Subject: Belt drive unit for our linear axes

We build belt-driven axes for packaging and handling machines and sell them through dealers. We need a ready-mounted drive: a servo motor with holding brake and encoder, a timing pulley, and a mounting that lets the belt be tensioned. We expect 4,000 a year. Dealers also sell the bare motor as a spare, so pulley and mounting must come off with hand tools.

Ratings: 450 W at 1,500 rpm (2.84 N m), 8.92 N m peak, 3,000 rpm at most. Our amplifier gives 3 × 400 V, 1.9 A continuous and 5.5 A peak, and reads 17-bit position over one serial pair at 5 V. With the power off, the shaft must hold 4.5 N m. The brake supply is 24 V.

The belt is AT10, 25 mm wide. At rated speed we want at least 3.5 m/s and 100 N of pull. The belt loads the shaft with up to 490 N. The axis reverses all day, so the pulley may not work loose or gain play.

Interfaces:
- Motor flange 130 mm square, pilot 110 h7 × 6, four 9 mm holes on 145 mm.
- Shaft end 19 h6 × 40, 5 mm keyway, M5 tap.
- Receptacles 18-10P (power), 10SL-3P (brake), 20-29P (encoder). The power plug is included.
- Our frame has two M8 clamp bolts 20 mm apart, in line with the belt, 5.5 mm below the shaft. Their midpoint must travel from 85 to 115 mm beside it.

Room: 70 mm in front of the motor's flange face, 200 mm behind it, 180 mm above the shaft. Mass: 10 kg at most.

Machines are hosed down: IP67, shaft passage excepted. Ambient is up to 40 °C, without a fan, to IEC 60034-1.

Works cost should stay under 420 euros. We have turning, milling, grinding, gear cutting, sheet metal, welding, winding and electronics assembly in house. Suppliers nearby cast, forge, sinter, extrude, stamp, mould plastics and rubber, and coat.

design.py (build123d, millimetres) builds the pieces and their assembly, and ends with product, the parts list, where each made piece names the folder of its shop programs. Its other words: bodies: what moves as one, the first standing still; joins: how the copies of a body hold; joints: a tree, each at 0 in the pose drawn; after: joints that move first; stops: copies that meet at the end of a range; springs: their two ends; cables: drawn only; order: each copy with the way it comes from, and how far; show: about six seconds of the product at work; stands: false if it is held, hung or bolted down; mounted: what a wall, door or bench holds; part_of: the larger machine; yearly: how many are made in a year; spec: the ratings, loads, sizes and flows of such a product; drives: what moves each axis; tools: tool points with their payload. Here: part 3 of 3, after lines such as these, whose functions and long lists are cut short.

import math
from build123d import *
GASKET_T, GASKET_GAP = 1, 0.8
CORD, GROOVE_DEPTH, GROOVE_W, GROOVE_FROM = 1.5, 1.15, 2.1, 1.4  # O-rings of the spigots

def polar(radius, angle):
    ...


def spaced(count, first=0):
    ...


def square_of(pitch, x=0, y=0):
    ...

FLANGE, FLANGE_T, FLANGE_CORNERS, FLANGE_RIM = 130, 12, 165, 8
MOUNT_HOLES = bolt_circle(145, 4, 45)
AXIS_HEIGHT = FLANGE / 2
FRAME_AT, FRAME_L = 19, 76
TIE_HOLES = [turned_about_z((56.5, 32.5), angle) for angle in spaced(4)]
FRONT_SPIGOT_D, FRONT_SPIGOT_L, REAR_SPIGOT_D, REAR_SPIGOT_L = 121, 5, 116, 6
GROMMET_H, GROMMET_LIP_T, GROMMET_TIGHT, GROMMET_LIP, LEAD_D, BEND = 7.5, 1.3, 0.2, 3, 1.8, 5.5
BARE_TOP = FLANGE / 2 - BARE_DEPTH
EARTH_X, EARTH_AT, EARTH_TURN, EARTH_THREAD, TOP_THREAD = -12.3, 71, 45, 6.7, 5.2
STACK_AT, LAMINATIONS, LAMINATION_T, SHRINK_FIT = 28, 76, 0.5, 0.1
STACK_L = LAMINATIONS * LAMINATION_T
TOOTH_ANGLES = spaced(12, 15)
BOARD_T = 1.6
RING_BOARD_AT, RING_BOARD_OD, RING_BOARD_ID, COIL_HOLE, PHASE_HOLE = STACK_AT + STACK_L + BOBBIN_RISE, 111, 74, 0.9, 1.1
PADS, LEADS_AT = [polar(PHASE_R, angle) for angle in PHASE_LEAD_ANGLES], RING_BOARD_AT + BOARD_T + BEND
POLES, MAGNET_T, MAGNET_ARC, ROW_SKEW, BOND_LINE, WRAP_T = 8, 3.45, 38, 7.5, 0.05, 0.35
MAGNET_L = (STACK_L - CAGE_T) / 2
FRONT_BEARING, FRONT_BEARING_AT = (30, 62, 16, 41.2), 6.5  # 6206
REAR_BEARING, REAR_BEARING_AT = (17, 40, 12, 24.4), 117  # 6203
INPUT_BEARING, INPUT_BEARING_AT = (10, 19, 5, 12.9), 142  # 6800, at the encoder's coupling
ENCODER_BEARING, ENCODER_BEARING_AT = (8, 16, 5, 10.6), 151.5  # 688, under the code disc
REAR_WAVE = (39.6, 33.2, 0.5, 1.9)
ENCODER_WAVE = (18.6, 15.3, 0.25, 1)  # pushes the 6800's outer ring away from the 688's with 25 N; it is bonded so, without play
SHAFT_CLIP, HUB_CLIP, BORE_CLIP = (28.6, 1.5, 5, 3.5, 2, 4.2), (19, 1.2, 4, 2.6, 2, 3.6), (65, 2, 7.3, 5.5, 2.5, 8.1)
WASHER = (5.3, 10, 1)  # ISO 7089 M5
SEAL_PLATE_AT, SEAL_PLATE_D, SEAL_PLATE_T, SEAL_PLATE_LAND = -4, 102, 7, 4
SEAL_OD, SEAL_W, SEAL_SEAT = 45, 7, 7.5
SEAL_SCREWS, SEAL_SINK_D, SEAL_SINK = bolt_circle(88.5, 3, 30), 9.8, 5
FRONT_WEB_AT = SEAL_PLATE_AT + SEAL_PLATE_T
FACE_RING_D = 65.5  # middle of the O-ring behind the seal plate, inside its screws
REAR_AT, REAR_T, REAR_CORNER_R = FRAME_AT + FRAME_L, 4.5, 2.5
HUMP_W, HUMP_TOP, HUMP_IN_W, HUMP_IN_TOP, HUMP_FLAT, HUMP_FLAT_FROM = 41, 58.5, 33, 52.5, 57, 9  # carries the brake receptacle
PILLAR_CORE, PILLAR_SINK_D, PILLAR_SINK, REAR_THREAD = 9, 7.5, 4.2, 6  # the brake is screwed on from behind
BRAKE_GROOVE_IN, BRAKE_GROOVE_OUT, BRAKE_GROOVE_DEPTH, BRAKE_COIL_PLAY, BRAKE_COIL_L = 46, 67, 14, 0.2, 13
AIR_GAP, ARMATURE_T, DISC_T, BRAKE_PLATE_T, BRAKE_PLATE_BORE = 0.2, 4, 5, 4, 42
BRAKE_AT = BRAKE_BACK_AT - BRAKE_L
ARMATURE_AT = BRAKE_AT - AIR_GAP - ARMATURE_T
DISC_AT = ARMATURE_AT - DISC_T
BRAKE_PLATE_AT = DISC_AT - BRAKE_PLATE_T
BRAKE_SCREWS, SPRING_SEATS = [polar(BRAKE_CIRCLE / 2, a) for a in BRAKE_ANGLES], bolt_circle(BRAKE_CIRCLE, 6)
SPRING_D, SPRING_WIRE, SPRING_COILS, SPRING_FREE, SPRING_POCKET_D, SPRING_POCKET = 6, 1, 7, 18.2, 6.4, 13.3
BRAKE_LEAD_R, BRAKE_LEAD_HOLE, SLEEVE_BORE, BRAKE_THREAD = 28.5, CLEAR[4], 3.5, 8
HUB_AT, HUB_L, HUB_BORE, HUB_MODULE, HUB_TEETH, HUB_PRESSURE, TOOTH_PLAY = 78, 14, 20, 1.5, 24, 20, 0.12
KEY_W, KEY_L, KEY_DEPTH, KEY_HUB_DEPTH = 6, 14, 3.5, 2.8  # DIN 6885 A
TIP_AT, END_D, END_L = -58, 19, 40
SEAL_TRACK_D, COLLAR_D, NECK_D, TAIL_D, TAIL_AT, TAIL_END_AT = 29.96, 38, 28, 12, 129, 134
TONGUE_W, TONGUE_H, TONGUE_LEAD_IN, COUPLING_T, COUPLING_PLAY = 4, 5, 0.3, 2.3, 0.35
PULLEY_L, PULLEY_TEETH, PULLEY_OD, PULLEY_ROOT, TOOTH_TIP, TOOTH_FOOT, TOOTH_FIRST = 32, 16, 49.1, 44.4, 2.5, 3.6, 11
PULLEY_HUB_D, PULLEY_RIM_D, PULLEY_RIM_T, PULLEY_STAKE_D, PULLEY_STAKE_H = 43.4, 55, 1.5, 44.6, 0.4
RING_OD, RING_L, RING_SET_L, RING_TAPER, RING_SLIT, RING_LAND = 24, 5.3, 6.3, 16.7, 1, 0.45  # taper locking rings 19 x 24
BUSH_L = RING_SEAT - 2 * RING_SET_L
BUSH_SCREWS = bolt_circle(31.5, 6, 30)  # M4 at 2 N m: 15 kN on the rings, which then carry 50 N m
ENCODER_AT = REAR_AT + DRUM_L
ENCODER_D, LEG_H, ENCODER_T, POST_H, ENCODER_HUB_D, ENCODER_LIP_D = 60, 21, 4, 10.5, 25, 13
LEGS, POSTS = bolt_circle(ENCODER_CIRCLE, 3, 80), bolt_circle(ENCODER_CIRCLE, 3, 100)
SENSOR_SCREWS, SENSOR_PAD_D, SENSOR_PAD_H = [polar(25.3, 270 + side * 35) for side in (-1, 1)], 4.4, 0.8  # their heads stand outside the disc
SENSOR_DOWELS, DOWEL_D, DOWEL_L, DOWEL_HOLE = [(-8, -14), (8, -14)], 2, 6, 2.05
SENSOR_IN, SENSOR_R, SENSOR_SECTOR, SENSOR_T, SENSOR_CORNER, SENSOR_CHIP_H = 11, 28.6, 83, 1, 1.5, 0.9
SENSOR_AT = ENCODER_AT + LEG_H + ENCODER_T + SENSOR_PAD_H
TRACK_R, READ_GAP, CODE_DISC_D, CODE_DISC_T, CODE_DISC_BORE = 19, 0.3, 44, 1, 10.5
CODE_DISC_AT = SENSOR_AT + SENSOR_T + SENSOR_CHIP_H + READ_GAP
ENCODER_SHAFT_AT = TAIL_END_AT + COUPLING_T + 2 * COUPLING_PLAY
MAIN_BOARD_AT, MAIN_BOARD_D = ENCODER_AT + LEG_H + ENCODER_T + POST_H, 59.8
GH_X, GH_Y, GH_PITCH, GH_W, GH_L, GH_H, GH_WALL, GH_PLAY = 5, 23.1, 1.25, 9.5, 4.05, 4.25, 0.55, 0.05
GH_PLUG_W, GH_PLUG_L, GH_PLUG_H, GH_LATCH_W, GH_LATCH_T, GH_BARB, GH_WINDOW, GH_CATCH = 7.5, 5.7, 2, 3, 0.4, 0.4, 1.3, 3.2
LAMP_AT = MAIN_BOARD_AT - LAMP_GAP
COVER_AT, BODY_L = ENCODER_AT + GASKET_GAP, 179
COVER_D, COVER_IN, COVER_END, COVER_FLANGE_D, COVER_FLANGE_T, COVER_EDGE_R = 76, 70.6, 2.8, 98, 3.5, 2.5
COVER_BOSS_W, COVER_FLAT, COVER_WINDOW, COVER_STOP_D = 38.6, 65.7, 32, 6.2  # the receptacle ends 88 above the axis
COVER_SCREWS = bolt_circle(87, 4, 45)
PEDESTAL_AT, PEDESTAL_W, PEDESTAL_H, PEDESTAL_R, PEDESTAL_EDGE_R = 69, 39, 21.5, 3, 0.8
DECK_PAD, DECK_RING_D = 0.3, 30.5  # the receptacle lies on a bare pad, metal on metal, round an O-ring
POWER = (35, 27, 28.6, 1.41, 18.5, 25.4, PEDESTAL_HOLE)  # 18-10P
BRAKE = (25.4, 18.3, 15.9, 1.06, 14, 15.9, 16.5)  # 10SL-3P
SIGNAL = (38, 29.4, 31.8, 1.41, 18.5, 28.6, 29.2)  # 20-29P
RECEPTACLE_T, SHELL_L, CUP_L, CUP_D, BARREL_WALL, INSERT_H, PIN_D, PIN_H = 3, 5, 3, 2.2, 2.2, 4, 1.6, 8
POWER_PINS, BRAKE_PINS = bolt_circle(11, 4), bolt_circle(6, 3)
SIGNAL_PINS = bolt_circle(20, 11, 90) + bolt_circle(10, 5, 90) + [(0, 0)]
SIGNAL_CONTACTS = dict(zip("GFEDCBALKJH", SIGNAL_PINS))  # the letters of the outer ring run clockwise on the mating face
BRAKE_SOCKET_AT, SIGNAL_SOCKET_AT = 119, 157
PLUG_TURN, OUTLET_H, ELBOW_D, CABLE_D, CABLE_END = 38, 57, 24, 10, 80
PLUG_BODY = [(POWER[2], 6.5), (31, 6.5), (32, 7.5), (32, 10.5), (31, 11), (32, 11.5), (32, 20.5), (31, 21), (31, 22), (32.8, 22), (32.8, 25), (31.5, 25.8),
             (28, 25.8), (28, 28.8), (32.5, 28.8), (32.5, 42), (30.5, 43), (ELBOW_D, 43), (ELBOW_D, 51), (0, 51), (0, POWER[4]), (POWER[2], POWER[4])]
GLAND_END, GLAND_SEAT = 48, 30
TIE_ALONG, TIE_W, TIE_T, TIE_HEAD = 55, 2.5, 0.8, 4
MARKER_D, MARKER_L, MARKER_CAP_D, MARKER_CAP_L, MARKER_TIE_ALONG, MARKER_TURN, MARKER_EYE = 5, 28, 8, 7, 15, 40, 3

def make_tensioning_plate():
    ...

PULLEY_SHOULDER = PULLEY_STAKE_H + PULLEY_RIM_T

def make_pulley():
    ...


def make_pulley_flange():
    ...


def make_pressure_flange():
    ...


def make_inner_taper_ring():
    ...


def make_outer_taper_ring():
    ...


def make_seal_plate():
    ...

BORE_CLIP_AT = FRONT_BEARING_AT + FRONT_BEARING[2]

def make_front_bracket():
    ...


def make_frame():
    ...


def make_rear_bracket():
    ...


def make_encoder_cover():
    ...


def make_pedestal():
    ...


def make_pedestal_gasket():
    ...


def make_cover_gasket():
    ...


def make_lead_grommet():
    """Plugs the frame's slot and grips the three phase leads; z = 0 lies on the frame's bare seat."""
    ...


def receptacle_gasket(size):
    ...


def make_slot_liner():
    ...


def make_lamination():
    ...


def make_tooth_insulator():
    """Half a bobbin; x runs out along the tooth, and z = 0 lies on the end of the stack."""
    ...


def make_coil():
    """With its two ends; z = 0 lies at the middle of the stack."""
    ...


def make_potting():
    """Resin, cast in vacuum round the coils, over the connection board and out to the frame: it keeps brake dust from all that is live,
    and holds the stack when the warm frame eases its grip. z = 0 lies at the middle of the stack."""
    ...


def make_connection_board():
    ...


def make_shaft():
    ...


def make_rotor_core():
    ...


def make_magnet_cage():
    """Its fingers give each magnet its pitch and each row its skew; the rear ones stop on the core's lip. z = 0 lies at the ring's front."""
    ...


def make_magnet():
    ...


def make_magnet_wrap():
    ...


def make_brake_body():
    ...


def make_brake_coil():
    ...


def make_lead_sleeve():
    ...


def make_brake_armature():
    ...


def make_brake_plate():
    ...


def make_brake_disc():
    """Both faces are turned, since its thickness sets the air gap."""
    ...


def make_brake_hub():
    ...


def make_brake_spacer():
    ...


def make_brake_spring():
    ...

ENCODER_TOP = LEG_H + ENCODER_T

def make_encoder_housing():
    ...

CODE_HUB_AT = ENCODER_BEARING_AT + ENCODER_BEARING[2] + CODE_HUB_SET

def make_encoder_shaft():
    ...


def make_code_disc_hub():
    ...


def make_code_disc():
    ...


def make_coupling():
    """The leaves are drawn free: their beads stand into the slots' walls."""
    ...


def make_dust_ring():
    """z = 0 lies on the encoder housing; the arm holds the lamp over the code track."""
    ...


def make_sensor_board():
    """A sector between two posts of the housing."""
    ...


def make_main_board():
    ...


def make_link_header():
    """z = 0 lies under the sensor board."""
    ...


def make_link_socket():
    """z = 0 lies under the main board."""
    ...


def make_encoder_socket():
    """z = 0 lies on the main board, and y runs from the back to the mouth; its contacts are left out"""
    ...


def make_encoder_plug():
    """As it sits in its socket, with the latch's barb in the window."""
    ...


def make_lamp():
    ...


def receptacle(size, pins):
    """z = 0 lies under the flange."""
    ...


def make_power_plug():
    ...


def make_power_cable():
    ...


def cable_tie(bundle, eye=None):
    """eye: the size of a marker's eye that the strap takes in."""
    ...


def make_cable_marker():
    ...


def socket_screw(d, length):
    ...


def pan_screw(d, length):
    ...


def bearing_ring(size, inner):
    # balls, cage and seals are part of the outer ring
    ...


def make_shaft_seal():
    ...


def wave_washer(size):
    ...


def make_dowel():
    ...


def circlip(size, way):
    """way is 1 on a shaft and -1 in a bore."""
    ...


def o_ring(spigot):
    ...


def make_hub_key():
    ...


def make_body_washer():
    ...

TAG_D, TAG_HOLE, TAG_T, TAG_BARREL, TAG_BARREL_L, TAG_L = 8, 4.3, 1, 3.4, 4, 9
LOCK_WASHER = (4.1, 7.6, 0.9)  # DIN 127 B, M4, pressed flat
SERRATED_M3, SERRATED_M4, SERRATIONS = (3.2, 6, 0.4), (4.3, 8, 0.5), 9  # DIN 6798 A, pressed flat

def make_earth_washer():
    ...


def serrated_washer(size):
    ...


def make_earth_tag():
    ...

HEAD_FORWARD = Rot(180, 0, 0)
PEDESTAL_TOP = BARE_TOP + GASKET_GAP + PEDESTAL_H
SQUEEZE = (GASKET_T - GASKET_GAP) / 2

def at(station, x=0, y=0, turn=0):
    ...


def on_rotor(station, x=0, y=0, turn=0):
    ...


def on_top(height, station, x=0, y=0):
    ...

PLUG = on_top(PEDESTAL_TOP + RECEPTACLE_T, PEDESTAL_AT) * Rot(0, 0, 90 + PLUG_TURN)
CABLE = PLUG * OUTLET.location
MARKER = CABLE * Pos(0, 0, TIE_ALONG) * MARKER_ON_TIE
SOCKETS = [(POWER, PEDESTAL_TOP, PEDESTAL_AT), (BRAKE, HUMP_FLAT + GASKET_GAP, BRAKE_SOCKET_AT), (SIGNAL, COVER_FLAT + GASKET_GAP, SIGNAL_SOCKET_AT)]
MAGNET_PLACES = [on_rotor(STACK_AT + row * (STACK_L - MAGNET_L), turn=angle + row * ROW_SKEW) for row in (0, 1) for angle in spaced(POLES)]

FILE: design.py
RING_STATIONS = [TIP_AT + BUSH_L + k * RING_SET_L for k in (0, 1)]
TAG_SEAT, GH_AT = BARE_TOP + SERRATED_M4[2], MAIN_BOARD_AT + BOARD_T

if __name__ == "__main__":
    lamination, insulator, coil, magnet = make_lamination(), make_tooth_insulator(), make_coil(), make_magnet()
    spring, spacer, pulley_flange = make_brake_spring(), make_brake_spacer(), make_pulley_flange()
    inner_taper, outer_taper = make_inner_taper_ring(), make_outer_taper_ring()
    liner, dowel, pedestal_washer = make_slot_liner(), make_dowel(), serrated_washer(SERRATED_M3)
    mount_bolt, tie_bolt, seal_screw, bush_screw = socket_screw(8, 22), socket_screw(5, 90), socket_screw(5, 10), socket_screw(4, 16)
    brake_screw, encoder_screw, washer = socket_screw(4, 20), socket_screw(3, 30), make_body_washer()
    long_pan, short_pan, board_screw, sensor_screw = pan_screw(3, 30), pan_screw(3, 8), pan_screw(2.5, 6), pan_screw(2, 5)
    assembly = Compound(children=[
        at(0) * make_front_bracket(),  # Front bracket-1
        at(FRAME_AT) * make_frame(),  # Frame-1
        at(REAR_AT) * make_rear_bracket(),  # Rear bracket-1
        at(SEAL_PLATE_AT) * make_seal_plate(),  # Seal plate-1
        at(SEAL_PLATE_AT + SEAL_SEAT - SEAL_W) * make_shaft_seal(),  # Shaft seal-1
        *[at(SEAL_PLATE_AT + SEAL_SINK, *p) * HEAD_FORWARD * seal_screw for p in SEAL_SCREWS],  # Seal plate screw
        *[at(REAR_AT + REAR_T, *p) * washer for p in TIE_HOLES],  # Body washer
        *[at(REAR_AT + REAR_T + WASHER[2], *p) * tie_bolt for p in TIE_HOLES],  # Body bolt
        at(FRAME_AT - GROOVE_FROM - GROOVE_W / 2) * o_ring(FRONT_SPIGOT_D),  # Front O-ring-1
        at(REAR_AT - GROOVE_FROM - GROOVE_W / 2) * o_ring(REAR_SPIGOT_D),  # Rear O-ring-1
        at(FRONT_WEB_AT + GROOVE_DEPTH / 2) * o_ring(FACE_RING_D + CORD),  # Seal plate O-ring-1
        *[at(STACK_AT + k * LAMINATION_T) * lamination for k in range(LAMINATIONS)],  # Lamination
        *[at(STACK_AT, turn=a) * liner for a in spaced(len(TOOTH_ANGLES))],  # Slot liner
        *[at(STACK_AT, turn=a) * HEAD_FORWARD * insulator for a in TOOTH_ANGLES],  # Tooth insulator
        *[at(STACK_AT + STACK_L, turn=a) * insulator for a in TOOTH_ANGLES],  # Tooth insulator
        *[at(STACK_AT + STACK_L / 2, turn=a) * coil for a in TOOTH_ANGLES],  # Coil
        at(STACK_AT + STACK_L / 2) * make_potting(),  # Stator potting-1
        at(RING_BOARD_AT) * make_connection_board(),  # Connection board-1
        on_rotor(0) * make_shaft(),  # Shaft-1
        on_rotor(STACK_AT) * make_rotor_core(),  # Rotor core-1
        on_rotor(STACK_AT + MAGNET_L) * make_magnet_cage(),  # Magnet cage-1
        *[place * magnet for place in MAGNET_PLACES],  # Magnet
        on_rotor(STACK_AT) * make_magnet_wrap(),  # Magnet wrap-1
        at(FRONT_BEARING_AT) * bearing_ring(FRONT_BEARING, True),  # Front bearing inner ring-1
        at(FRONT_BEARING_AT) * bearing_ring(FRONT_BEARING, False),  # Front bearing outer ring-1
        at(BORE_CLIP_AT) * circlip(BORE_CLIP, -1),  # Bore circlip-1
        at(FRONT_BEARING_AT - SHAFT_CLIP[1]) * circlip(SHAFT_CLIP, 1),  # Shaft circlip-1
        at(REAR_BEARING_AT) * bearing_ring(REAR_BEARING, True),  # Rear bearing inner ring-1
        at(REAR_BEARING_AT) * bearing_ring(REAR_BEARING, False),  # Rear bearing outer ring-1
        at(REAR_BEARING_AT + REAR_BEARING[2]) * wave_washer(REAR_WAVE),  # Wave washer-1
        on_rotor(HUB_AT + HUB_L / 2, HUB_BORE / 2 - KEY_DEPTH) * Rot(0, 90, 0) * make_hub_key(),  # Hub key-1
        on_rotor(HUB_AT) * make_brake_hub(),  # Brake hub-1
        on_rotor(HUB_AT + HUB_L) * circlip(HUB_CLIP, 1),  # Hub circlip-1
        on_rotor(DISC_AT + DISC_T / 2) * make_brake_disc(),  # Brake disc-1
        at(BRAKE_AT) * make_brake_body(),  # Brake body-1
        at(BRAKE_AT + BRAKE_GROOVE_DEPTH - BRAKE_COIL_L) * make_brake_coil(),  # Brake coil-1
        at(BRAKE_AT + BRAKE_GROOVE_DEPTH, 0, BRAKE_LEAD_R) * make_lead_sleeve(),  # Brake lead sleeve-1
        *[at(BRAKE_AT - AIR_GAP, *p) * spring for p in SPRING_SEATS],  # Brake spring
        at(ARMATURE_AT) * make_brake_armature(),  # Brake armature-1
        *[at(DISC_AT, *p) * spacer for p in BRAKE_SCREWS],  # Brake spacer
        at(BRAKE_PLATE_AT) * make_brake_plate(),  # Brake plate-1
        *[at(BRAKE_PLATE_AT, *p) * HEAD_FORWARD * brake_screw for p in BRAKE_SCREWS],  # Brake screw
        *[at(ENCODER_AT - PILLAR_SINK, *p) * brake_screw for p in BRAKE_SCREWS],  # Brake screw
        on_rotor(TAIL_END_AT + COUPLING_PLAY) * make_coupling(),  # Coupling-1
        at(ENCODER_AT) * make_encoder_housing(),  # Encoder housing-1
        at(INPUT_BEARING_AT) * bearing_ring(INPUT_BEARING, True),  # Encoder input bearing inner ring-1
        at(INPUT_BEARING_AT) * bearing_ring(INPUT_BEARING, False),  # Encoder input bearing outer ring-1
        at(INPUT_BEARING_AT + INPUT_BEARING[2]) * wave_washer(ENCODER_WAVE),  # Encoder wave washer-1
        at(ENCODER_BEARING_AT) * bearing_ring(ENCODER_BEARING, True),  # Encoder bearing inner ring-1
        at(ENCODER_BEARING_AT) * bearing_ring(ENCODER_BEARING, False),  # Encoder bearing outer ring-1
        on_rotor(ENCODER_SHAFT_AT) * make_encoder_shaft(),  # Encoder shaft-1
        on_rotor(CODE_HUB_AT) * make_code_disc_hub(),  # Code disc hub-1
        on_rotor(CODE_DISC_AT) * make_code_disc(),  # Code disc-1
        *[at(ENCODER_AT + LEG_H, *p) * dowel for p in SENSOR_DOWELS],  # Sensor dowel
        at(SENSOR_AT) * make_sensor_board(),  # Sensor board-1
        *[at(SENSOR_AT + SENSOR_T, *p) * sensor_screw for p in SENSOR_SCREWS],  # Sensor screw
        at(SENSOR_AT) * make_link_header(),  # Link header-1
        at(MAIN_BOARD_AT) * make_link_socket(),  # Link socket-1
        *[at(ENCODER_AT + ENCODER_TOP, *p) * encoder_screw for p in LEGS],  # Encoder screw
        at(ENCODER_AT + ENCODER_TOP) * make_dust_ring(),  # Dust ring-1
        at(LAMP_AT, 0, -TRACK_R) * make_lamp(),  # Encoder LED-1
        at(MAIN_BOARD_AT) * make_main_board(),  # Main board-1
        at(GH_AT, GH_X, GH_Y) * make_encoder_socket(),  # Encoder socket-1
        at(GH_AT, GH_X, GH_Y) * make_encoder_plug(),  # Encoder plug-1
        *[at(MAIN_BOARD_AT + BOARD_T, *p) * board_screw for p in POSTS],  # Board screw
        at(ENCODER_AT - SQUEEZE) * make_cover_gasket(),  # Cover gasket-1
        at(COVER_AT) * make_encoder_cover(),  # Encoder cover-1
        *[at(COVER_AT + COVER_FLANGE_T, *p) * short_pan for p in COVER_SCREWS],  # Cover screw
        on_top(BARE_TOP, EARTH_AT, EARTH_X) * serrated_washer(SERRATED_M4),  # Earth serrated washer-1
        on_top(TAG_SEAT, EARTH_AT, EARTH_X) * Rot(0, 0, EARTH_TURN) * make_earth_tag(),  # Earth tag-1
        on_top(TAG_SEAT + TAG_T, EARTH_AT, EARTH_X) * make_earth_washer(),  # Earth washer-1
        on_top(TAG_SEAT + TAG_T + LOCK_WASHER[2], EARTH_AT, EARTH_X) * pan_screw(4, 8),  # Earth screw-1
        on_top(BARE_TOP, LEADS_AT) * make_lead_grommet(),  # Lead grommet-1
        on_top(BARE_TOP - SQUEEZE, PEDESTAL_AT) * make_pedestal_gasket(),  # Pedestal gasket-1
        on_top(BARE_TOP + GASKET_GAP, PEDESTAL_AT) * make_pedestal(),  # Pedestal-1
        on_top(PEDESTAL_TOP - GROOVE_DEPTH / 2, PEDESTAL_AT) * o_ring(DECK_RING_D + CORD),  # Power receptacle O-ring-1
        on_top(PEDESTAL_TOP, PEDESTAL_AT) * receptacle(POWER, POWER_PINS),  # Power receptacle-1
        *[on_top(PEDESTAL_TOP + RECEPTACLE_T, PEDESTAL_AT, *p) * pedestal_washer for p in square_of(POWER[1])],  # Pedestal washer

        *[on_top(PEDESTAL_TOP + RECEPTACLE_T + SERRATED_M3[2], PEDESTAL_AT, *p) * long_pan for p in square_of(POWER[1])],  # Pedestal screw
        on_top(HUMP_FLAT - SQUEEZE, BRAKE_SOCKET_AT) * receptacle_gasket(BRAKE),  # Brake receptacle gasket-1
        on_top(HUMP_FLAT + GASKET_GAP, BRAKE_SOCKET_AT) * receptacle(BRAKE, BRAKE_PINS),  # Brake receptacle-1
        on_top(COVER_FLAT - SQUEEZE, SIGNAL_SOCKET_AT) * receptacle_gasket(SIGNAL),  # Encoder receptacle gasket-1
        on_top(COVER_FLAT + GASKET_GAP, SIGNAL_SOCKET_AT) * receptacle(SIGNAL, SIGNAL_PINS),  # Encoder receptacle-1
        *[on_top(h + RECEPTACLE_T, s, *p) * short_pan for size, h, s in SOCKETS[1:] for p in square_of(size[1])],  # Receptacle screw
        at(0) * Rot(0, 180, 0) * make_tensioning_plate(),  # Tensioning plate-1
        *[at(FLANGE_T, *p) * mount_bolt for p in MOUNT_HOLES],  # Flange bolt
        on_rotor(TIP_AT) * make_pulley(),  # Pulley-1
        *[on_rotor(TIP_AT + z) * pulley_flange for z in (PULLEY_STAKE_H, PULLEY_L - PULLEY_SHOULDER)],  # Pulley flange
        *[on_rotor(s) * inner_taper for s in RING_STATIONS],  # Inner taper ring
        *[on_rotor(s) * outer_taper for s in RING_STATIONS],  # Outer taper ring
        on_rotor(TIP_AT) * make_pressure_flange(),  # Pressure flange-1
        *[on_rotor(TIP_AT, *p) * HEAD_FORWARD * bush_screw for p in BUSH_SCREWS],  # Bush screw
        PLUG * make_power_plug(),  # Power plug-1
        CABLE * Pos(0, 0, GLAND_SEAT) * make_power_cable(),  # Power cable-1
        CABLE * Pos(0, 0, TIE_ALONG) * cable_tie(CABLE_D, MARKER_EYE),  # Cable tie-1
        MARKER * make_cable_marker(),  # Cable marker-1
        MARKER * Pos(0, 0, MARKER_TIE_ALONG) * cable_tie(MARKER_D),  # Marker tie-1
    ])


def copies(name, count, first=1):
    return [f"{name}-{k}" for k in range(first, first + count)]


def made(folder, material, finish, **more):
    return {"folder": folder, "material": material, "finish": finish, **more}


def bought(name, material, finish, grams, **more):
    return {"bought": name, "material": material, "finish": finish, "grams": grams, **more}


def screw(name, finish="blackened steel"):
    return {"bought": name, "finish": finish}


def put(names, way=None, travel=None, **more):
    return {"put": [names] if isinstance(names, str) else names, **({"from": way, "travel": travel} if way else {}), **more}


def plug_thread(male, first, last):
    """1 1/8-18 UNEF of shell size 18."""
    return [{"male": male, "d": POWER[2], "pitch": POWER[3], "from": [0, 0, first], "to": [0, 0, last]}]


def world(x, y, station):
    return [-x, station, AXIS_HEIGHT + y]


def lead(d, finish, *corners):
    """A wire along corners (x, y, station), each bent to a radius of three diameters."""
    spots = [Vector(world(*corner)) for corner in corners]
    ways = [(b - a).normalized() for a, b in zip(spots, spots[1:])]
    through = [(spots[0], ways[0])]
    for spot, before, after in zip(spots[1:], ways, ways[1:]):
        run = 3 * d * math.tan(math.radians(before.get_angle(after)) / 2)
        if (spot - before * run - through[-1][0]).length > d / 2:
            through.append((spot - before * run, before))
        through.append((spot + after * run, after))
    return {"d": d, "finish": finish, "through": [["housing", list(spot), list(way)] for spot, way in [*through, (spots[-1], ways[-1])]]}


def cup(socket_index, pin, y=None):
    """Where a wire meets the solder cup of a receptacle's pin, or the place under it at the height y."""
    _, height, station = SOCKETS[socket_index]
    return pin[0], y or height - SHELL_L - CUP_L, station - pin[1]


def pedestal_loop(pin, first, second, last):
    """Two corners (x, forward, up) from the middle of the bare seat, and the height of the last one, under the pin."""
    return [*[(x, BARE_TOP + up, PEDESTAL_AT - forward) for x, forward, up in (first, second)], cup(0, POWER_PINS[pin], BARE_TOP + last), cup(0, POWER_PINS[pin])]


def phase_lead(colour, pad, rise, *loop):
    x, y = pad
    return lead(LEAD_D, colour, (x, y, RING_BOARD_AT + BOARD_T), (x, y, LEADS_AT), (x, BARE_TOP + rise, LEADS_AT), *pedestal_loop(*loop))


def earth_lead(colour, run, *loop):
    ends = [polar(along, EARTH_TURN) for along in (TAG_L - TAG_BARREL_L / 2, TAG_L + run)]
    return lead(LEAD_D, colour, *[(EARTH_X + x, TAG_SEAT + TAG_BARREL / 2, EARTH_AT - forward) for x, forward in ends], *pedestal_loop(*loop))


def brake_lead(x, pin):
    (right, left), (middle, top), station = BRAKE_LOOP_X, BRAKE_LOOP_Y, cup(1, pin)[2]
    loop = [(x, BRAKE_LEAD_R), (right, BRAKE_LEAD_R), (right, middle), (left, middle), (left, top), (pin[0], top)]
    return lead(1.3, "yellow plastic", (x, BRAKE_LEAD_R, BRAKE_AT + BRAKE_GROOVE_DEPTH), *[(*corner, station) for corner in loop], cup(1, pin))


def signal_lead(colour, pole, pin, dip):
    """dip: how far it sinks to cross under the other leads."""
    x, station, (low, middle, top), (front, rear) = GH_X + (3 - pole) * GH_PITCH, GH_AT + GH_WALL + GH_PLUG_H / 2, SIGNAL_LOOP_Y, SIGNAL_LOOP_AT
    return lead(0.9, colour, (x, GH_Y + GH_WALL + GH_PLUG_L, station), (x, low, station), (x, low, front), (x, middle - dip, front),
                (pin[0], middle - dip, rear), (pin[0], top, rear), cup(2, pin, top), cup(2, pin))


FRONT, REAR, UP, LEFT = [0, -1, 0], [0, 1, 0], [0, 0, 1], [-1, 0, 0]
BLACK, PLATED = "black paint", "black zinc"
# Every lead has a loop of slack: it is soldered with its receptacle lifted out, and the encoder is plugged with its cover held behind it
BRAKE_LOOP_X, BRAKE_LOOP_Y, SIGNAL_LOOP_Y, SIGNAL_LOOP_AT = (22, -14.5), (36.5, 44.5), (36, 42.5, 49), (139, 171)
PHASE_LOOPS = [(8, 2, (10.5, 3.5, 9), (4, 12.5, 1.5), 1), (9, 3, (6.5, 15, 15), (-7.5, 15, 10.5), 6), (12.5, 0, (-15.5, 7, 13.5), (-8.5, 7.5, 6), 6)]
SIGNAL_LEADS = [("red", "H", 0), ("black", "G", 0), ("blue", "C", 0), ("white", "D", 0), ("green", "J", 1.1)]
EARTH_LOOP = (14.5, 1, (16.5, 3, 13), (9.5, -5.5, 5), 2)
TAPER_RINGS = "taper locking element 19 x 24 x 6.3, slit, 42 N m"
ENCODER_BEARINGS = ("Encoder bearing", "Encoder input bearing")
FRONT_BEARING_NAME = "deep groove ball bearing 6206-2RS, 30 x 62 x 16"
LOCKED_SCREWS = [(copies("Flange bolt", 4), "Tensioning plate-1"), (copies("Body bolt", 4) + copies("Seal plate screw", 3), "Front bracket-1"),
                 (copies("Encoder screw", 3) + copies("Cover screw", 4) + copies("Receptacle screw", 4), "Rear bracket-1"),
                 (copies("Receptacle screw", 4, 5), "Encoder cover-1"), (copies("Brake screw", 6), "Brake body-1"),
                 (copies("Board screw", 3) + copies("Sensor screw", 2), "Encoder housing-1"), (copies("Bush screw", 6), "Pulley-1")]

product = {
    "name": "AC servo motor 450 W with brake, timing pulley and tensioning plate",
    "yearly": 4000,
    "part_of": "belt-driven machine axis",  # the machine supplies belt, guard, slot bolts, amplifier, and the brake and encoder cables
    "pieces": {
        "Front bracket": made("front_bracket", "aluminium A380", BLACK),
        "Frame": made("frame", "aluminium 6063-T6", BLACK),
        "Rear bracket": made("rear_bracket", "aluminium A380", BLACK),
        "Seal plate": made("seal_plate", "aluminium A380", "aluminium"),
        "Encoder cover": made("encoder_cover", "aluminium A380", BLACK),
        "Pedestal": made("pedestal", "aluminium A380", BLACK),
        "Lamination": made("lamination", "electrical steel M400-50A", "steel"),
        "Tooth insulator": made("tooth_insulator", "PBT-GF30 V0", "#e8dfc4 plastic"),
        "Connection board": made("connection_board", "FR4", "green plastic"),
        "Shaft": made("shaft", "steel C45", "bright steel"),
        "Rotor core": made("rotor_core", "structural steel S355", "steel"),
        "Magnet cage": made("magnet_cage", "PBT-GF30", "black plastic"),
        "Brake body": made("brake_body", "mild steel S235", "zinc steel"),
        "Brake armature": made("brake_armature", "mild steel S235", "steel"),
        "Brake plate": made("brake_plate", "mild steel S235", "steel"),
        "Brake disc": made("brake_disc", "bakelite", "#4a3a2a plastic"),  # fibre-filled phenolic lining
        "Brake hub": made("brake_hub", "steel C45", "steel"),
        "Brake spacer": made("brake_spacer", "free-cutting steel 11SMnPb30", "steel"),
        "Brake spring": made("brake_spring", "spring steel", "steel"),
        "Coupling": made("coupling", "PPSU", "#c9b99a plastic"),
        "Encoder housing": made("encoder_housing", "aluminium A380", "aluminium"),
        "Encoder shaft": made("encoder_shaft", "stainless steel 303", "stainless steel"),
        "Code disc hub": made("code_disc_hub", "stainless steel 303", "stainless steel"),
        "Dust ring": made("dust_ring", "PC V0", "black plastic"),
        "Sensor board": made("sensor_board", "FR4", "green plastic"),
        "Main board": made("main_board", "FR4", "green plastic"),
        "Cover gasket": made("cover_gasket", "rubber NBR", "black rubber"),
        "Pedestal gasket": made("pedestal_gasket", "rubber NBR", "black rubber"),
        "Lead grommet": made("lead_grommet", "silicone", "#b5482f rubber"),
        "Tensioning plate": made("tensioning_plate", "mild steel S235", "#2e2b2e paint"),
        "Pulley": made("pulley", "aluminium 6061-T6", "aluminium", set=True),
        "Pulley flange": made("pulley_flange", "aluminium 5052-H32", "aluminium"),
        "Pressure flange": made("pressure_flange", "alloy steel 42CrMo4", "blackened steel"),
        # wire, film, resin and tape are bought; coils, liners, potting and wrap are wound, creased and poured in place
        "Slot liner": bought("slot insulation strip NMN, aramid paper on polyester film, 0.19 x 38, class F, 8 kV", "PET", "#efe6c8 plastic", 0.43, flexible=True),
        "Coil": bought("enamelled copper wire 0.28 mm, class F, 400 turns, 13.2 ohm, 400 V", "copper", "copper", 26.8),
        "Stator potting": bought("epoxy potting resin, class F, filled for heat conduction", "epoxy", "clear", 203),
        "Magnet": bought("NdFeB arc magnet N38SH, 69 x 62 x 18.4, 38 degrees", "NdFeB", "nickel", 10.3),  # sintered to order
        "Magnet wrap": bought("glass tape 0.1 mm in epoxy, three layers", "glass fibre", "#d9cf9e plastic", 5.4),
        "Brake coil": bought("potted brake coil 24 V 10 W, 67 x 46 x 13", "copper", "copper", 135),  # wound to order
        "Brake lead sleeve": bought("glass-silicone sleeving 3.5 x 0.45, 5 long", "glass fibre", "white plastic", 0.05),
        "Shaft seal": bought("rotary shaft seal 30 x 45 x 7, type AS, nbr", "rubber", "black rubber", 14),  # drawn as it sits: free, its jacket is 0.2 larger and its lip 1 smaller
        "Front bearing inner ring": bought(FRONT_BEARING_NAME, "bearing steel", "bright steel", 70),
        "Front bearing outer ring": bought(FRONT_BEARING_NAME, "bearing steel", "bright steel", 130),
        "Rear bearing inner ring": {"bought": "BEARING 6203"},
        "Rear bearing outer ring": {"bought": "BEARING 6203"},
        "Encoder input bearing inner ring": {"bought": "BEARING 6800"},
        "Encoder input bearing outer ring": {"bought": "BEARING 6800"},
        "Encoder bearing inner ring": {"bought": "BEARING 688"},
        "Encoder bearing outer ring": {"bought": "BEARING 688"},
        "Wave washer": bought("wave spring washer for bearing 6203, 39.6 x 33.2 x 0.5, free height 3.3, 70 N at 1.9", "spring steel", "bright steel", 1.4, flexible=True),
        "Encoder wave washer": bought("wave spring washer for 19 mm bearing seats, 18.6 x 15.3 x 0.25, free height 1.9, 25 N at 1", "spring steel", "bright steel", 0.17, flexible=True),
        "Bore circlip": bought("bore circlip DIN 472 62 x 2, groove 65 x 2.15", "spring steel", "blackened spring steel", 12),
        "Shaft circlip": bought("shaft circlip DIN 471 30 x 1.5, groove 28.6 x 1.6", "spring steel", "blackened spring steel", 3.2),
        "Hub circlip": bought("shaft circlip DIN 471 20 x 1.2, groove 19 x 1.3", "spring steel", "blackened spring steel", 1.3),
        "Hub key": bought("parallel key DIN6885 A 6 x 6 x 14, steel C45", "steel C45", "bright steel", 3.6),
        "Front O-ring": {"bought": "ORING 118x1.5", "finish": "black rubber"},
        "Rear O-ring": {"bought": "ORING 113x1.5", "finish": "black rubber"},
        "Seal plate O-ring": {"bought": "ORING 64x1.5", "finish": "black rubber"},
        "Power receptacle O-ring": {"bought": "ORING 29x1.5", "finish": "black rubber"},
        "Sensor dowel": {"bought": "ISO2338 2x6", "finish": "bright steel"},
        "Code disc": bought("glass code disc 44 x 10.5 x 1, chrome tracks: 2048 lines, index and three for eight poles", "glass", "clear", 3.6),  # etched to order
        "Encoder LED": bought("infrared point-source LED 3 mm with collimating lens, 850 nm, 20 mA", "epoxy", "clear", 0.1),
        "Link header": bought("stacking pin header 2x6, 1.27 mm pitch, 3.8 mm body, 1 A", "brass", "black plastic", 0.25),
        "Link socket": bought("pin socket 2x6, 1.27 mm pitch, 4.4 mm high, 1 A", "brass", "black plastic", 0.2),
        "Encoder socket": bought("connector JST GH SM05B-GHS-TB, side entry, 5 poles, 50 V, 1 A", "pa66", "#e8dfc4 plastic", 0.15),
        "Encoder plug": bought("connector plug JST GH GHR-05V-S with crimp contacts and latch, 5 poles, 50 V, 1 A", "pa66", "white plastic", 0.1),
        "Earth tag": bought("crimp ring terminal M4, bare, 0.5-1.5 mm2", "copper, tinned", "tin", 0.6),
        # receptacles and plug have sealed inserts, and their black zinc plating conducts
        "Power receptacle": bought("circular connector CE05-2A18-10PD-B, waterproof box receptacle IP67, 4 pins, 500 V, 23 A", "aluminium", PLATED, 28,
                                   threads=plug_thread(True, RECEPTACLE_T + INSERT_H + 1, RECEPTACLE_T + POWER[4])),
        "Brake receptacle": bought("circular connector CE05-2A10SL-3PC-B, waterproof box receptacle IP67, 3 pins, 13 A", "aluminium", PLATED, 10),
        "Encoder receptacle": bought("circular connector 97F3102E20-29P, waterproof box receptacle IP67, 17 pins, 13 A", "aluminium", PLATED, 36),
        "Brake receptacle gasket": bought("flange gasket MS52000 for shell size 10, 1 mm", "rubber", "black rubber", 0.5),
        "Encoder receptacle gasket": bought("flange gasket MS52000 for shell size 20, 1 mm", "rubber", "black rubber", 1),
        # plug, coupling ring and gland are one solid; only the ring turns to screw it on
        "Power plug": bought("circular elbow plug CE05-8A18-10SD with cable gland, waterproof IP67, 500 V, 23 A", "aluminium", "#26232a zinc", 95, threads=plug_thread(False, PLUG_BODY[0][1], POWER[4])),
        "Power cable": bought("servo cable 4G1.5, 10 mm, 600 V, cut short", "PVC", "#f08a4b plastic", 8),
        "Cable tie": bought("cable tie 2.5 x 100, nylon, 80 N", "pa66", "black plastic", 0.3, flexible=True),
        "Marker tie": bought("cable tie 2.5 x 100, nylon, 80 N", "pa66", "black plastic", 0.2, flexible=True),
        "Cable marker": bought("tie-on cable marker sleeve 5 x 28", "PVC", "#a9a9a6 plastic", 0.5),
        "Inner taper ring": bought(TAPER_RINGS, "steel C45", "bright steel", 3),
        "Outer taper ring": bought(TAPER_RINGS, "steel C45", "bright steel", 3),
        "Flange bolt": screw("ISO4762 M8x22"),
        "Body bolt": screw("ISO4762 M5x90"),
        "Body washer": screw("ISO7089 M5"),
        "Seal plate screw": screw("ISO4762 M5x10"),
        "Bush screw": screw("ISO4762 M4x16"),
        "Brake screw": screw("ISO4762 M4x20"),
        "Encoder screw": screw("ISO4762 M3x30"),
        # the screws and washers of brass colour are yellow-passivated steel
        "Pedestal screw": screw("ISO7045 M3x30", "brass"),
        "Pedestal washer": bought("serrated lock washer M3, DIN 6798 A, 3.2 x 6 x 0.4", "spring steel", "brass", 0.06),
        "Receptacle screw": screw("ISO7045 M3x8", "brass"),
        "Cover screw": screw("ISO7045 M3x8", "brass"),
        "Earth screw": screw("ISO7045 M4x8", "zinc steel"),
        "Earth washer": bought("spring lock washer M4, DIN 127 B, 4.1 x 7.6 x 0.9", "spring steel", "zinc steel", 0.2),
        "Earth serrated washer": bought("serrated lock washer M4, DIN 6798 A, 4.3 x 8 x 0.5", "spring steel", "zinc steel", 0.14),
        "Board screw": screw("ISO7045 M2.5x6", "zinc steel"),
        "Sensor screw": screw("ISO7045 M2x5", "zinc steel"),
    },
    "bodies": {
        "housing": ["Front bracket-1"],
        "rotor": ["Shaft-1", "Rotor core-1", "Magnet cage-1", *copies("Magnet", 2 * POLES), "Magnet wrap-1", "Front bearing inner ring-1", "Shaft circlip-1", "Rear bearing inner ring-1",
                  "Hub key-1", "Brake hub-1", "Hub circlip-1", "Brake disc-1", "Coupling-1", "Encoder shaft-1", "Encoder input bearing inner ring-1", "Encoder bearing inner ring-1", "Code disc hub-1",
                  "Code disc-1", "Pulley-1", *copies("Pulley flange", 2), *copies("Inner taper ring", 2), *copies("Outer taper ring", 2), "Pressure flange-1", *copies("Bush screw", 6)],
        "armature": ["Brake armature-1"],
    },
    "joins": [
        *[[f"Lamination-{k}", f"Lamination-{k + 1}", "weld"] for k in range(1, LAMINATIONS)],  # laser seams along the four notches
        *[[sheet, "Frame-1", "press"] for sheet in copies("Lamination", LAMINATIONS)],  # shrink fit
        *[[f"Coil-{k}", f"Tooth insulator-{k + end}", "tie"] for k in range(1, 13) for end in (0, 12)],
        *[[winding, "Connection board-1", "solder"] for winding in copies("Coil", 12)],
        *[["Stator potting-1", potted, "glue"] for potted in ("Frame-1", "Lamination-1", f"Lamination-{LAMINATIONS}", "Connection board-1", *copies("Coil", 12), *copies("Slot liner", 12))],
        ["Lead grommet-1", "Frame-1", "press"],
        ["Rotor core-1", "Shaft-1", "press"], ["Magnet cage-1", "Rotor core-1", "glue"],
        *[[pole, "Rotor core-1", "glue"] for pole in copies("Magnet", 2 * POLES)],
        *[["Magnet wrap-1", pole, "glue"] for pole in copies("Magnet", 2 * POLES)],
        ["Front bearing inner ring-1", "Shaft-1", "press"], ["Rear bearing inner ring-1", "Shaft-1", "press"],  # k5; the outer rings slide in H7 seats
        ["Bore circlip-1", "Front bracket-1", "snap"], ["Shaft circlip-1", "Shaft-1", "snap"], ["Hub circlip-1", "Shaft-1", "snap"],
        ["Shaft seal-1", "Seal plate-1", "press"],
        ["Brake coil-1", "Brake body-1", "glue"], ["Brake lead sleeve-1", "Brake body-1", "glue"],
        *[[f"{bearing} inner ring-1", "Encoder shaft-1", "glue"] for bearing in ENCODER_BEARINGS],
        *[[f"{bearing} outer ring-1", "Encoder housing-1", "glue"] for bearing in ENCODER_BEARINGS],
        *[[pin, "Encoder housing-1", "press"] for pin in copies("Sensor dowel", 2)],
        ["Code disc hub-1", "Encoder shaft-1", "glue"], ["Code disc-1", "Code disc hub-1", "glue"],
        ["Link header-1", "Sensor board-1", "solder"], ["Link socket-1", "Main board-1", "solder"], ["Encoder LED-1", "Main board-1", "solder"],
        ["Encoder socket-1", "Main board-1", "solder"], ["Encoder plug-1", "Encoder socket-1", "snap"],
        *[["Pulley-1", rim, "stake"] for rim in copies("Pulley flange", 2)],
        # the taper rings slip in loose, and the six bush screws wedge them tight
        *[[ring, "Shaft-1", "press"] for ring in copies("Inner taper ring", 2)],
        *[[ring, "Pulley-1", "press"] for ring in copies("Outer taper ring", 2)],
        ["Power plug-1", "Power cable-1", "press"],  # the gland's nut squeezes a rubber sleeve on the sheath
        ["Cable tie-1", "Power cable-1", "tie"], ["Cable tie-1", "Cable marker-1", "tie"], ["Marker tie-1", "Cable marker-1", "tie"],
        # medium thread locker; earth screw and pedestal screws have lock washers and stay dry, so that they conduct
        *[[name, tapped, "glue"] for names, tapped in LOCKED_SCREWS for name in names],
    ],
    "joints": [
        # the brake coil draws the armature back against the springs; it is no axis and so not among the drives
        {"name": "brake", "type": "slide", "on": "housing", "moves": "armature", "at": world(0, 0, ARMATURE_AT), "axis": REAR, "range": [0, AIR_GAP]},
        {"name": "shaft", "type": "hinge", "on": "housing", "moves": "rotor", "at": world(0, 0, FRONT_BEARING_AT), "axis": REAR, "after": {"brake": AIR_GAP}},
    ],
    "stops": [{"joint": "brake", "at": 0, "between": ["Brake armature-1", "Brake disc-1"]}, {"joint": "brake", "at": AIR_GAP, "between": ["Brake armature-1", "Brake body-1"]}],
    "springs": [{"copy": name, "from": ["armature", world(*seat, BRAKE_AT - AIR_GAP)], "to": ["housing", world(*seat, BRAKE_AT + SPRING_POCKET)]}
                for name, seat in zip(copies("Brake spring", 6), SPRING_SEATS)],
    "drives": [
        {"joint": "shaft", "by": ["Coil-1", "Magnet-1"], "rated": 2.84, "peak": 8.92, "speed": 18000, "brake": True},
    ],
    "tools": [{"on": "Pulley-1", "at": world(0, 0, TIP_AT + PULLEY_L / 2), "payload_kg": 50}],
    # Supply rails, all from the amplifier's cabinet, which holds the fuses and the overload trip, and whose stop circuit opens the mains contactor and cuts the 24 V:
    #   3 x 400 V, 1.9 A rated, 5.5 A peak: orange cable, power receptacle A, B, C, three leads of 0.75 mm2, connection board, twelve coils in star
    #   earth: power receptacle D, green and yellow lead of 0.75 mm2, ring tag on a serrated washer and an M4 screw of its own in the frame's bare seat;
    #     plug, receptacle and pedestal lie metal on metal, and are screwed down to the same seat
    #   24 V, 0.42 A from the brake relay: brake receptacle A, B, two leads of 0.3 mm2, brake coil
    #   5 V, 0.1 A, one RS-485 pair and frame ground: encoder receptacle H, G, C, D, J, five leads, GH plug, main board; LED and sensor board hang on the main board
    "cables": [
        *[phase_lead(colour, pad, *loop) for colour, pad, loop in zip(("red plastic", "white plastic", "blue plastic"), PADS, PHASE_LOOPS)],
        earth_lead("#8fbf26 plastic", *EARTH_LOOP),
        brake_lead(0.8, BRAKE_PINS[0]), brake_lead(-0.8, BRAKE_PINS[2]),
        *[signal_lead(f"{colour} plastic", pole, SIGNAL_CONTACTS[letter], dip) for pole, (colour, letter, dip) in enumerate(SIGNAL_LEADS, 1)],
    ],
    "order": [
        {"group": "stator", "steps": [
            put("Lamination-1"),
            *[put(sheet, REAR, 5) for sheet in copies("Lamination", LAMINATIONS - 1, 2)],
            put(copies("Slot liner", 12), REAR, 40),
            put(copies("Tooth insulator", 12), FRONT, 25),
            put(copies("Tooth insulator", 12, 13), REAR, 25),
            put(copies("Coil", 12), in_place="wound"),
            put("Connection board-1", REAR, 10)]},
        {"group": "wound frame", "steps": [
            put("Frame-1"), put("@stator", FRONT, 80), put("Lead grommet-1", UP, 15), put("Stator potting-1", in_place="poured"), put("Front O-ring-1", FRONT, 10)]},
        {"group": "rotor", "steps": [
            put("Shaft-1"), put("Rotor core-1", REAR, 110), put("Magnet cage-1", FRONT, 128),
            *[put(pole, list((place * Rot(0, 0, MAGNET_ARC / 2)).x_axis.direction), 10) for pole, place in zip(copies("Magnet", 2 * POLES), MAGNET_PLACES)],
            put("Magnet wrap-1", in_place="wound"),  # the rotor is magnetised and balanced once the wrap has cured
            put("Hub key-1", list(on_rotor(0).x_axis.direction), 10), put("Brake hub-1", REAR, 60), put("Hub circlip-1", REAR, 50)]},
        {"group": "brake", "steps": [
            put("Brake body-1"), put("Brake coil-1", FRONT, 20), put("Brake lead sleeve-1", REAR, 10),
            put(copies("Brake spring", 6), FRONT, 25), put("Brake armature-1", FRONT, 15), put(copies("Brake spacer", 3), FRONT, 15),
            put("Brake disc-1", FRONT, 15), put("Brake plate-1", FRONT, 15), put(copies("Brake screw", 3), FRONT, 25)]},
        {"group": "rear end", "steps": [put("Rear bracket-1"), put("Wave washer-1", FRONT, 45), put("Rear O-ring-1", FRONT, 20)]},
        {"group": "seal unit", "steps": [put("Seal plate-1"), put("Shaft seal-1", FRONT, 15)]},
        {"group": "sensor", "steps": [put("Sensor board-1"), put("Link header-1", REAR, 10)]},
        {"group": "main unit", "steps": [put("Main board-1"), put("Encoder socket-1", REAR, 10), put(["Link socket-1", "Encoder LED-1"], FRONT, 10)]},
        {"group": "encoder", "steps": [
            put("Encoder housing-1"), put(copies("Sensor dowel", 2), REAR, 10),
            put(["Encoder bearing inner ring-1", "Encoder bearing outer ring-1"], FRONT, 30), put("Encoder wave washer-1", FRONT, 20),
            put(["Encoder input bearing inner ring-1", "Encoder input bearing outer ring-1"], FRONT, 20),
            put("Encoder shaft-1", FRONT, 35), put("@sensor", REAR, 20), put(copies("Sensor screw", 2), REAR, 20),
            put("Code disc hub-1", REAR, 20), put("Code disc-1", REAR, 20)]},  # the hub is set on its gauge, and the disc centred on its track
        {"group": "wired cover", "steps": [
            put("Encoder cover-1"), put("Encoder receptacle gasket-1", UP, 15), put("Encoder receptacle-1", UP, 20), put(copies("Receptacle screw", 4, 5), UP, 30)]},
        {"group": "flanged pulley", "steps": [put("Pulley-1"), put("Pulley flange-1", FRONT, 10), put("Pulley flange-2", REAR, 10)]},
        *[{"group": f"taper pair {k}", "steps": [put(f"Inner taper ring-{k}"), put(f"Outer taper ring-{k}", FRONT, 10)]} for k in (1, 2)],
        put("Front bracket-1"),
        put(["Front bearing inner ring-1", "Front bearing outer ring-1"], REAR, 30), put("Bore circlip-1", REAR, 15),
        put("@rotor", REAR, 100), put("Shaft circlip-1", FRONT, 70),
        put("@wound frame", REAR, 130),
        # the brake is turned onto its hub by hand before the rear bearing is pressed on; 24 V then frees its disc while the rear bracket slides on and centres it
        put("@brake", REAR, 60), put(["Rear bearing inner ring-1", "Rear bearing outer ring-1"], REAR, 20), put("@rear end", REAR, 55),
        put(copies("Body washer", 4), REAR, 45), put(copies("Body bolt", 4), REAR, 100), put(copies("Brake screw", 3, 4), REAR, 30),
        put("Seal plate O-ring-1", FRONT, 70), put("@seal unit", FRONT, 70), put(copies("Seal plate screw", 3), FRONT, 20),
        put("Coupling-1", REAR, 10), put("@encoder", REAR, 20), put(copies("Encoder screw", 3), REAR, 40),
        put("Dust ring-1", REAR, 25), put("@main unit", REAR, 15), put(copies("Board screw", 3), REAR, 15),
        put("Cover gasket-1", REAR, 45), put("Encoder plug-1", UP, 10), put("@wired cover", REAR, 50), put(copies("Cover screw", 4), REAR, 50),
        put("Brake receptacle gasket-1", UP, 15), put("Brake receptacle-1", UP, 20), put(copies("Receptacle screw", 4), UP, 30),
        put("Earth serrated washer-1", UP, 10), put("Earth tag-1", UP, 10), put("Earth washer-1", UP, 10), put("Earth screw-1", UP, 15),
        put("Pedestal gasket-1", UP, 10), put("Pedestal-1", UP, 15), put("Power receptacle O-ring-1", UP, 10), put("Power receptacle-1", UP, 20),
        put(copies("Pedestal washer", 4), UP, 25), put(copies("Pedestal screw", 4), UP, 55),
        put("Tensioning plate-1", FRONT, 65), put(copies("Flange bolt", 4), REAR, 110),
        put("@flanged pulley", FRONT, 40), put("@taper pair 2", FRONT, 30), put("@taper pair 1", FRONT, 25),
        put("Pressure flange-1", FRONT, 15), put(copies("Bush screw", 6), FRONT, 25),
        put("Power plug-1", UP, 20), put("Power cable-1", list(CABLE.z_axis.direction), 25),
        put("Cable tie-1", in_place="tied"), put("Cable marker-1", in_place="threaded"), put("Marker tie-1", in_place="tied"),  # the marker goes on the strap before that is closed
    ],
    "show": [
        {"move": {"brake": AIR_GAP}, "seconds": 0.3},
        {"move": {"shaft": 90}, "seconds": 0.7}, {"move": {"shaft": 180}, "seconds": 0.7},
        {"move": {"shaft": 900}, "seconds": 2, "steady": True}, {"move": {"shaft": 0}, "seconds": 2},
        {"move": {"brake": 0}, "seconds": 0.3},
    ],
    "stands": False,
    "mounted": ["Tensioning plate-1"],
    "spec": {
        "grams": 8200,
        "volts": 400, "watts": 450, "ip": 67,
        "loads": [{"on": "Pulley-1", "newtons": 490, "way": LEFT, "at": world(0, 0, TIP_AT + PULLEY_L / 2)}, {"joint": "shaft", "newton_metres": 8.92}],
        "mates": [["Front bracket-1", "PCD 145"]],
    },
}
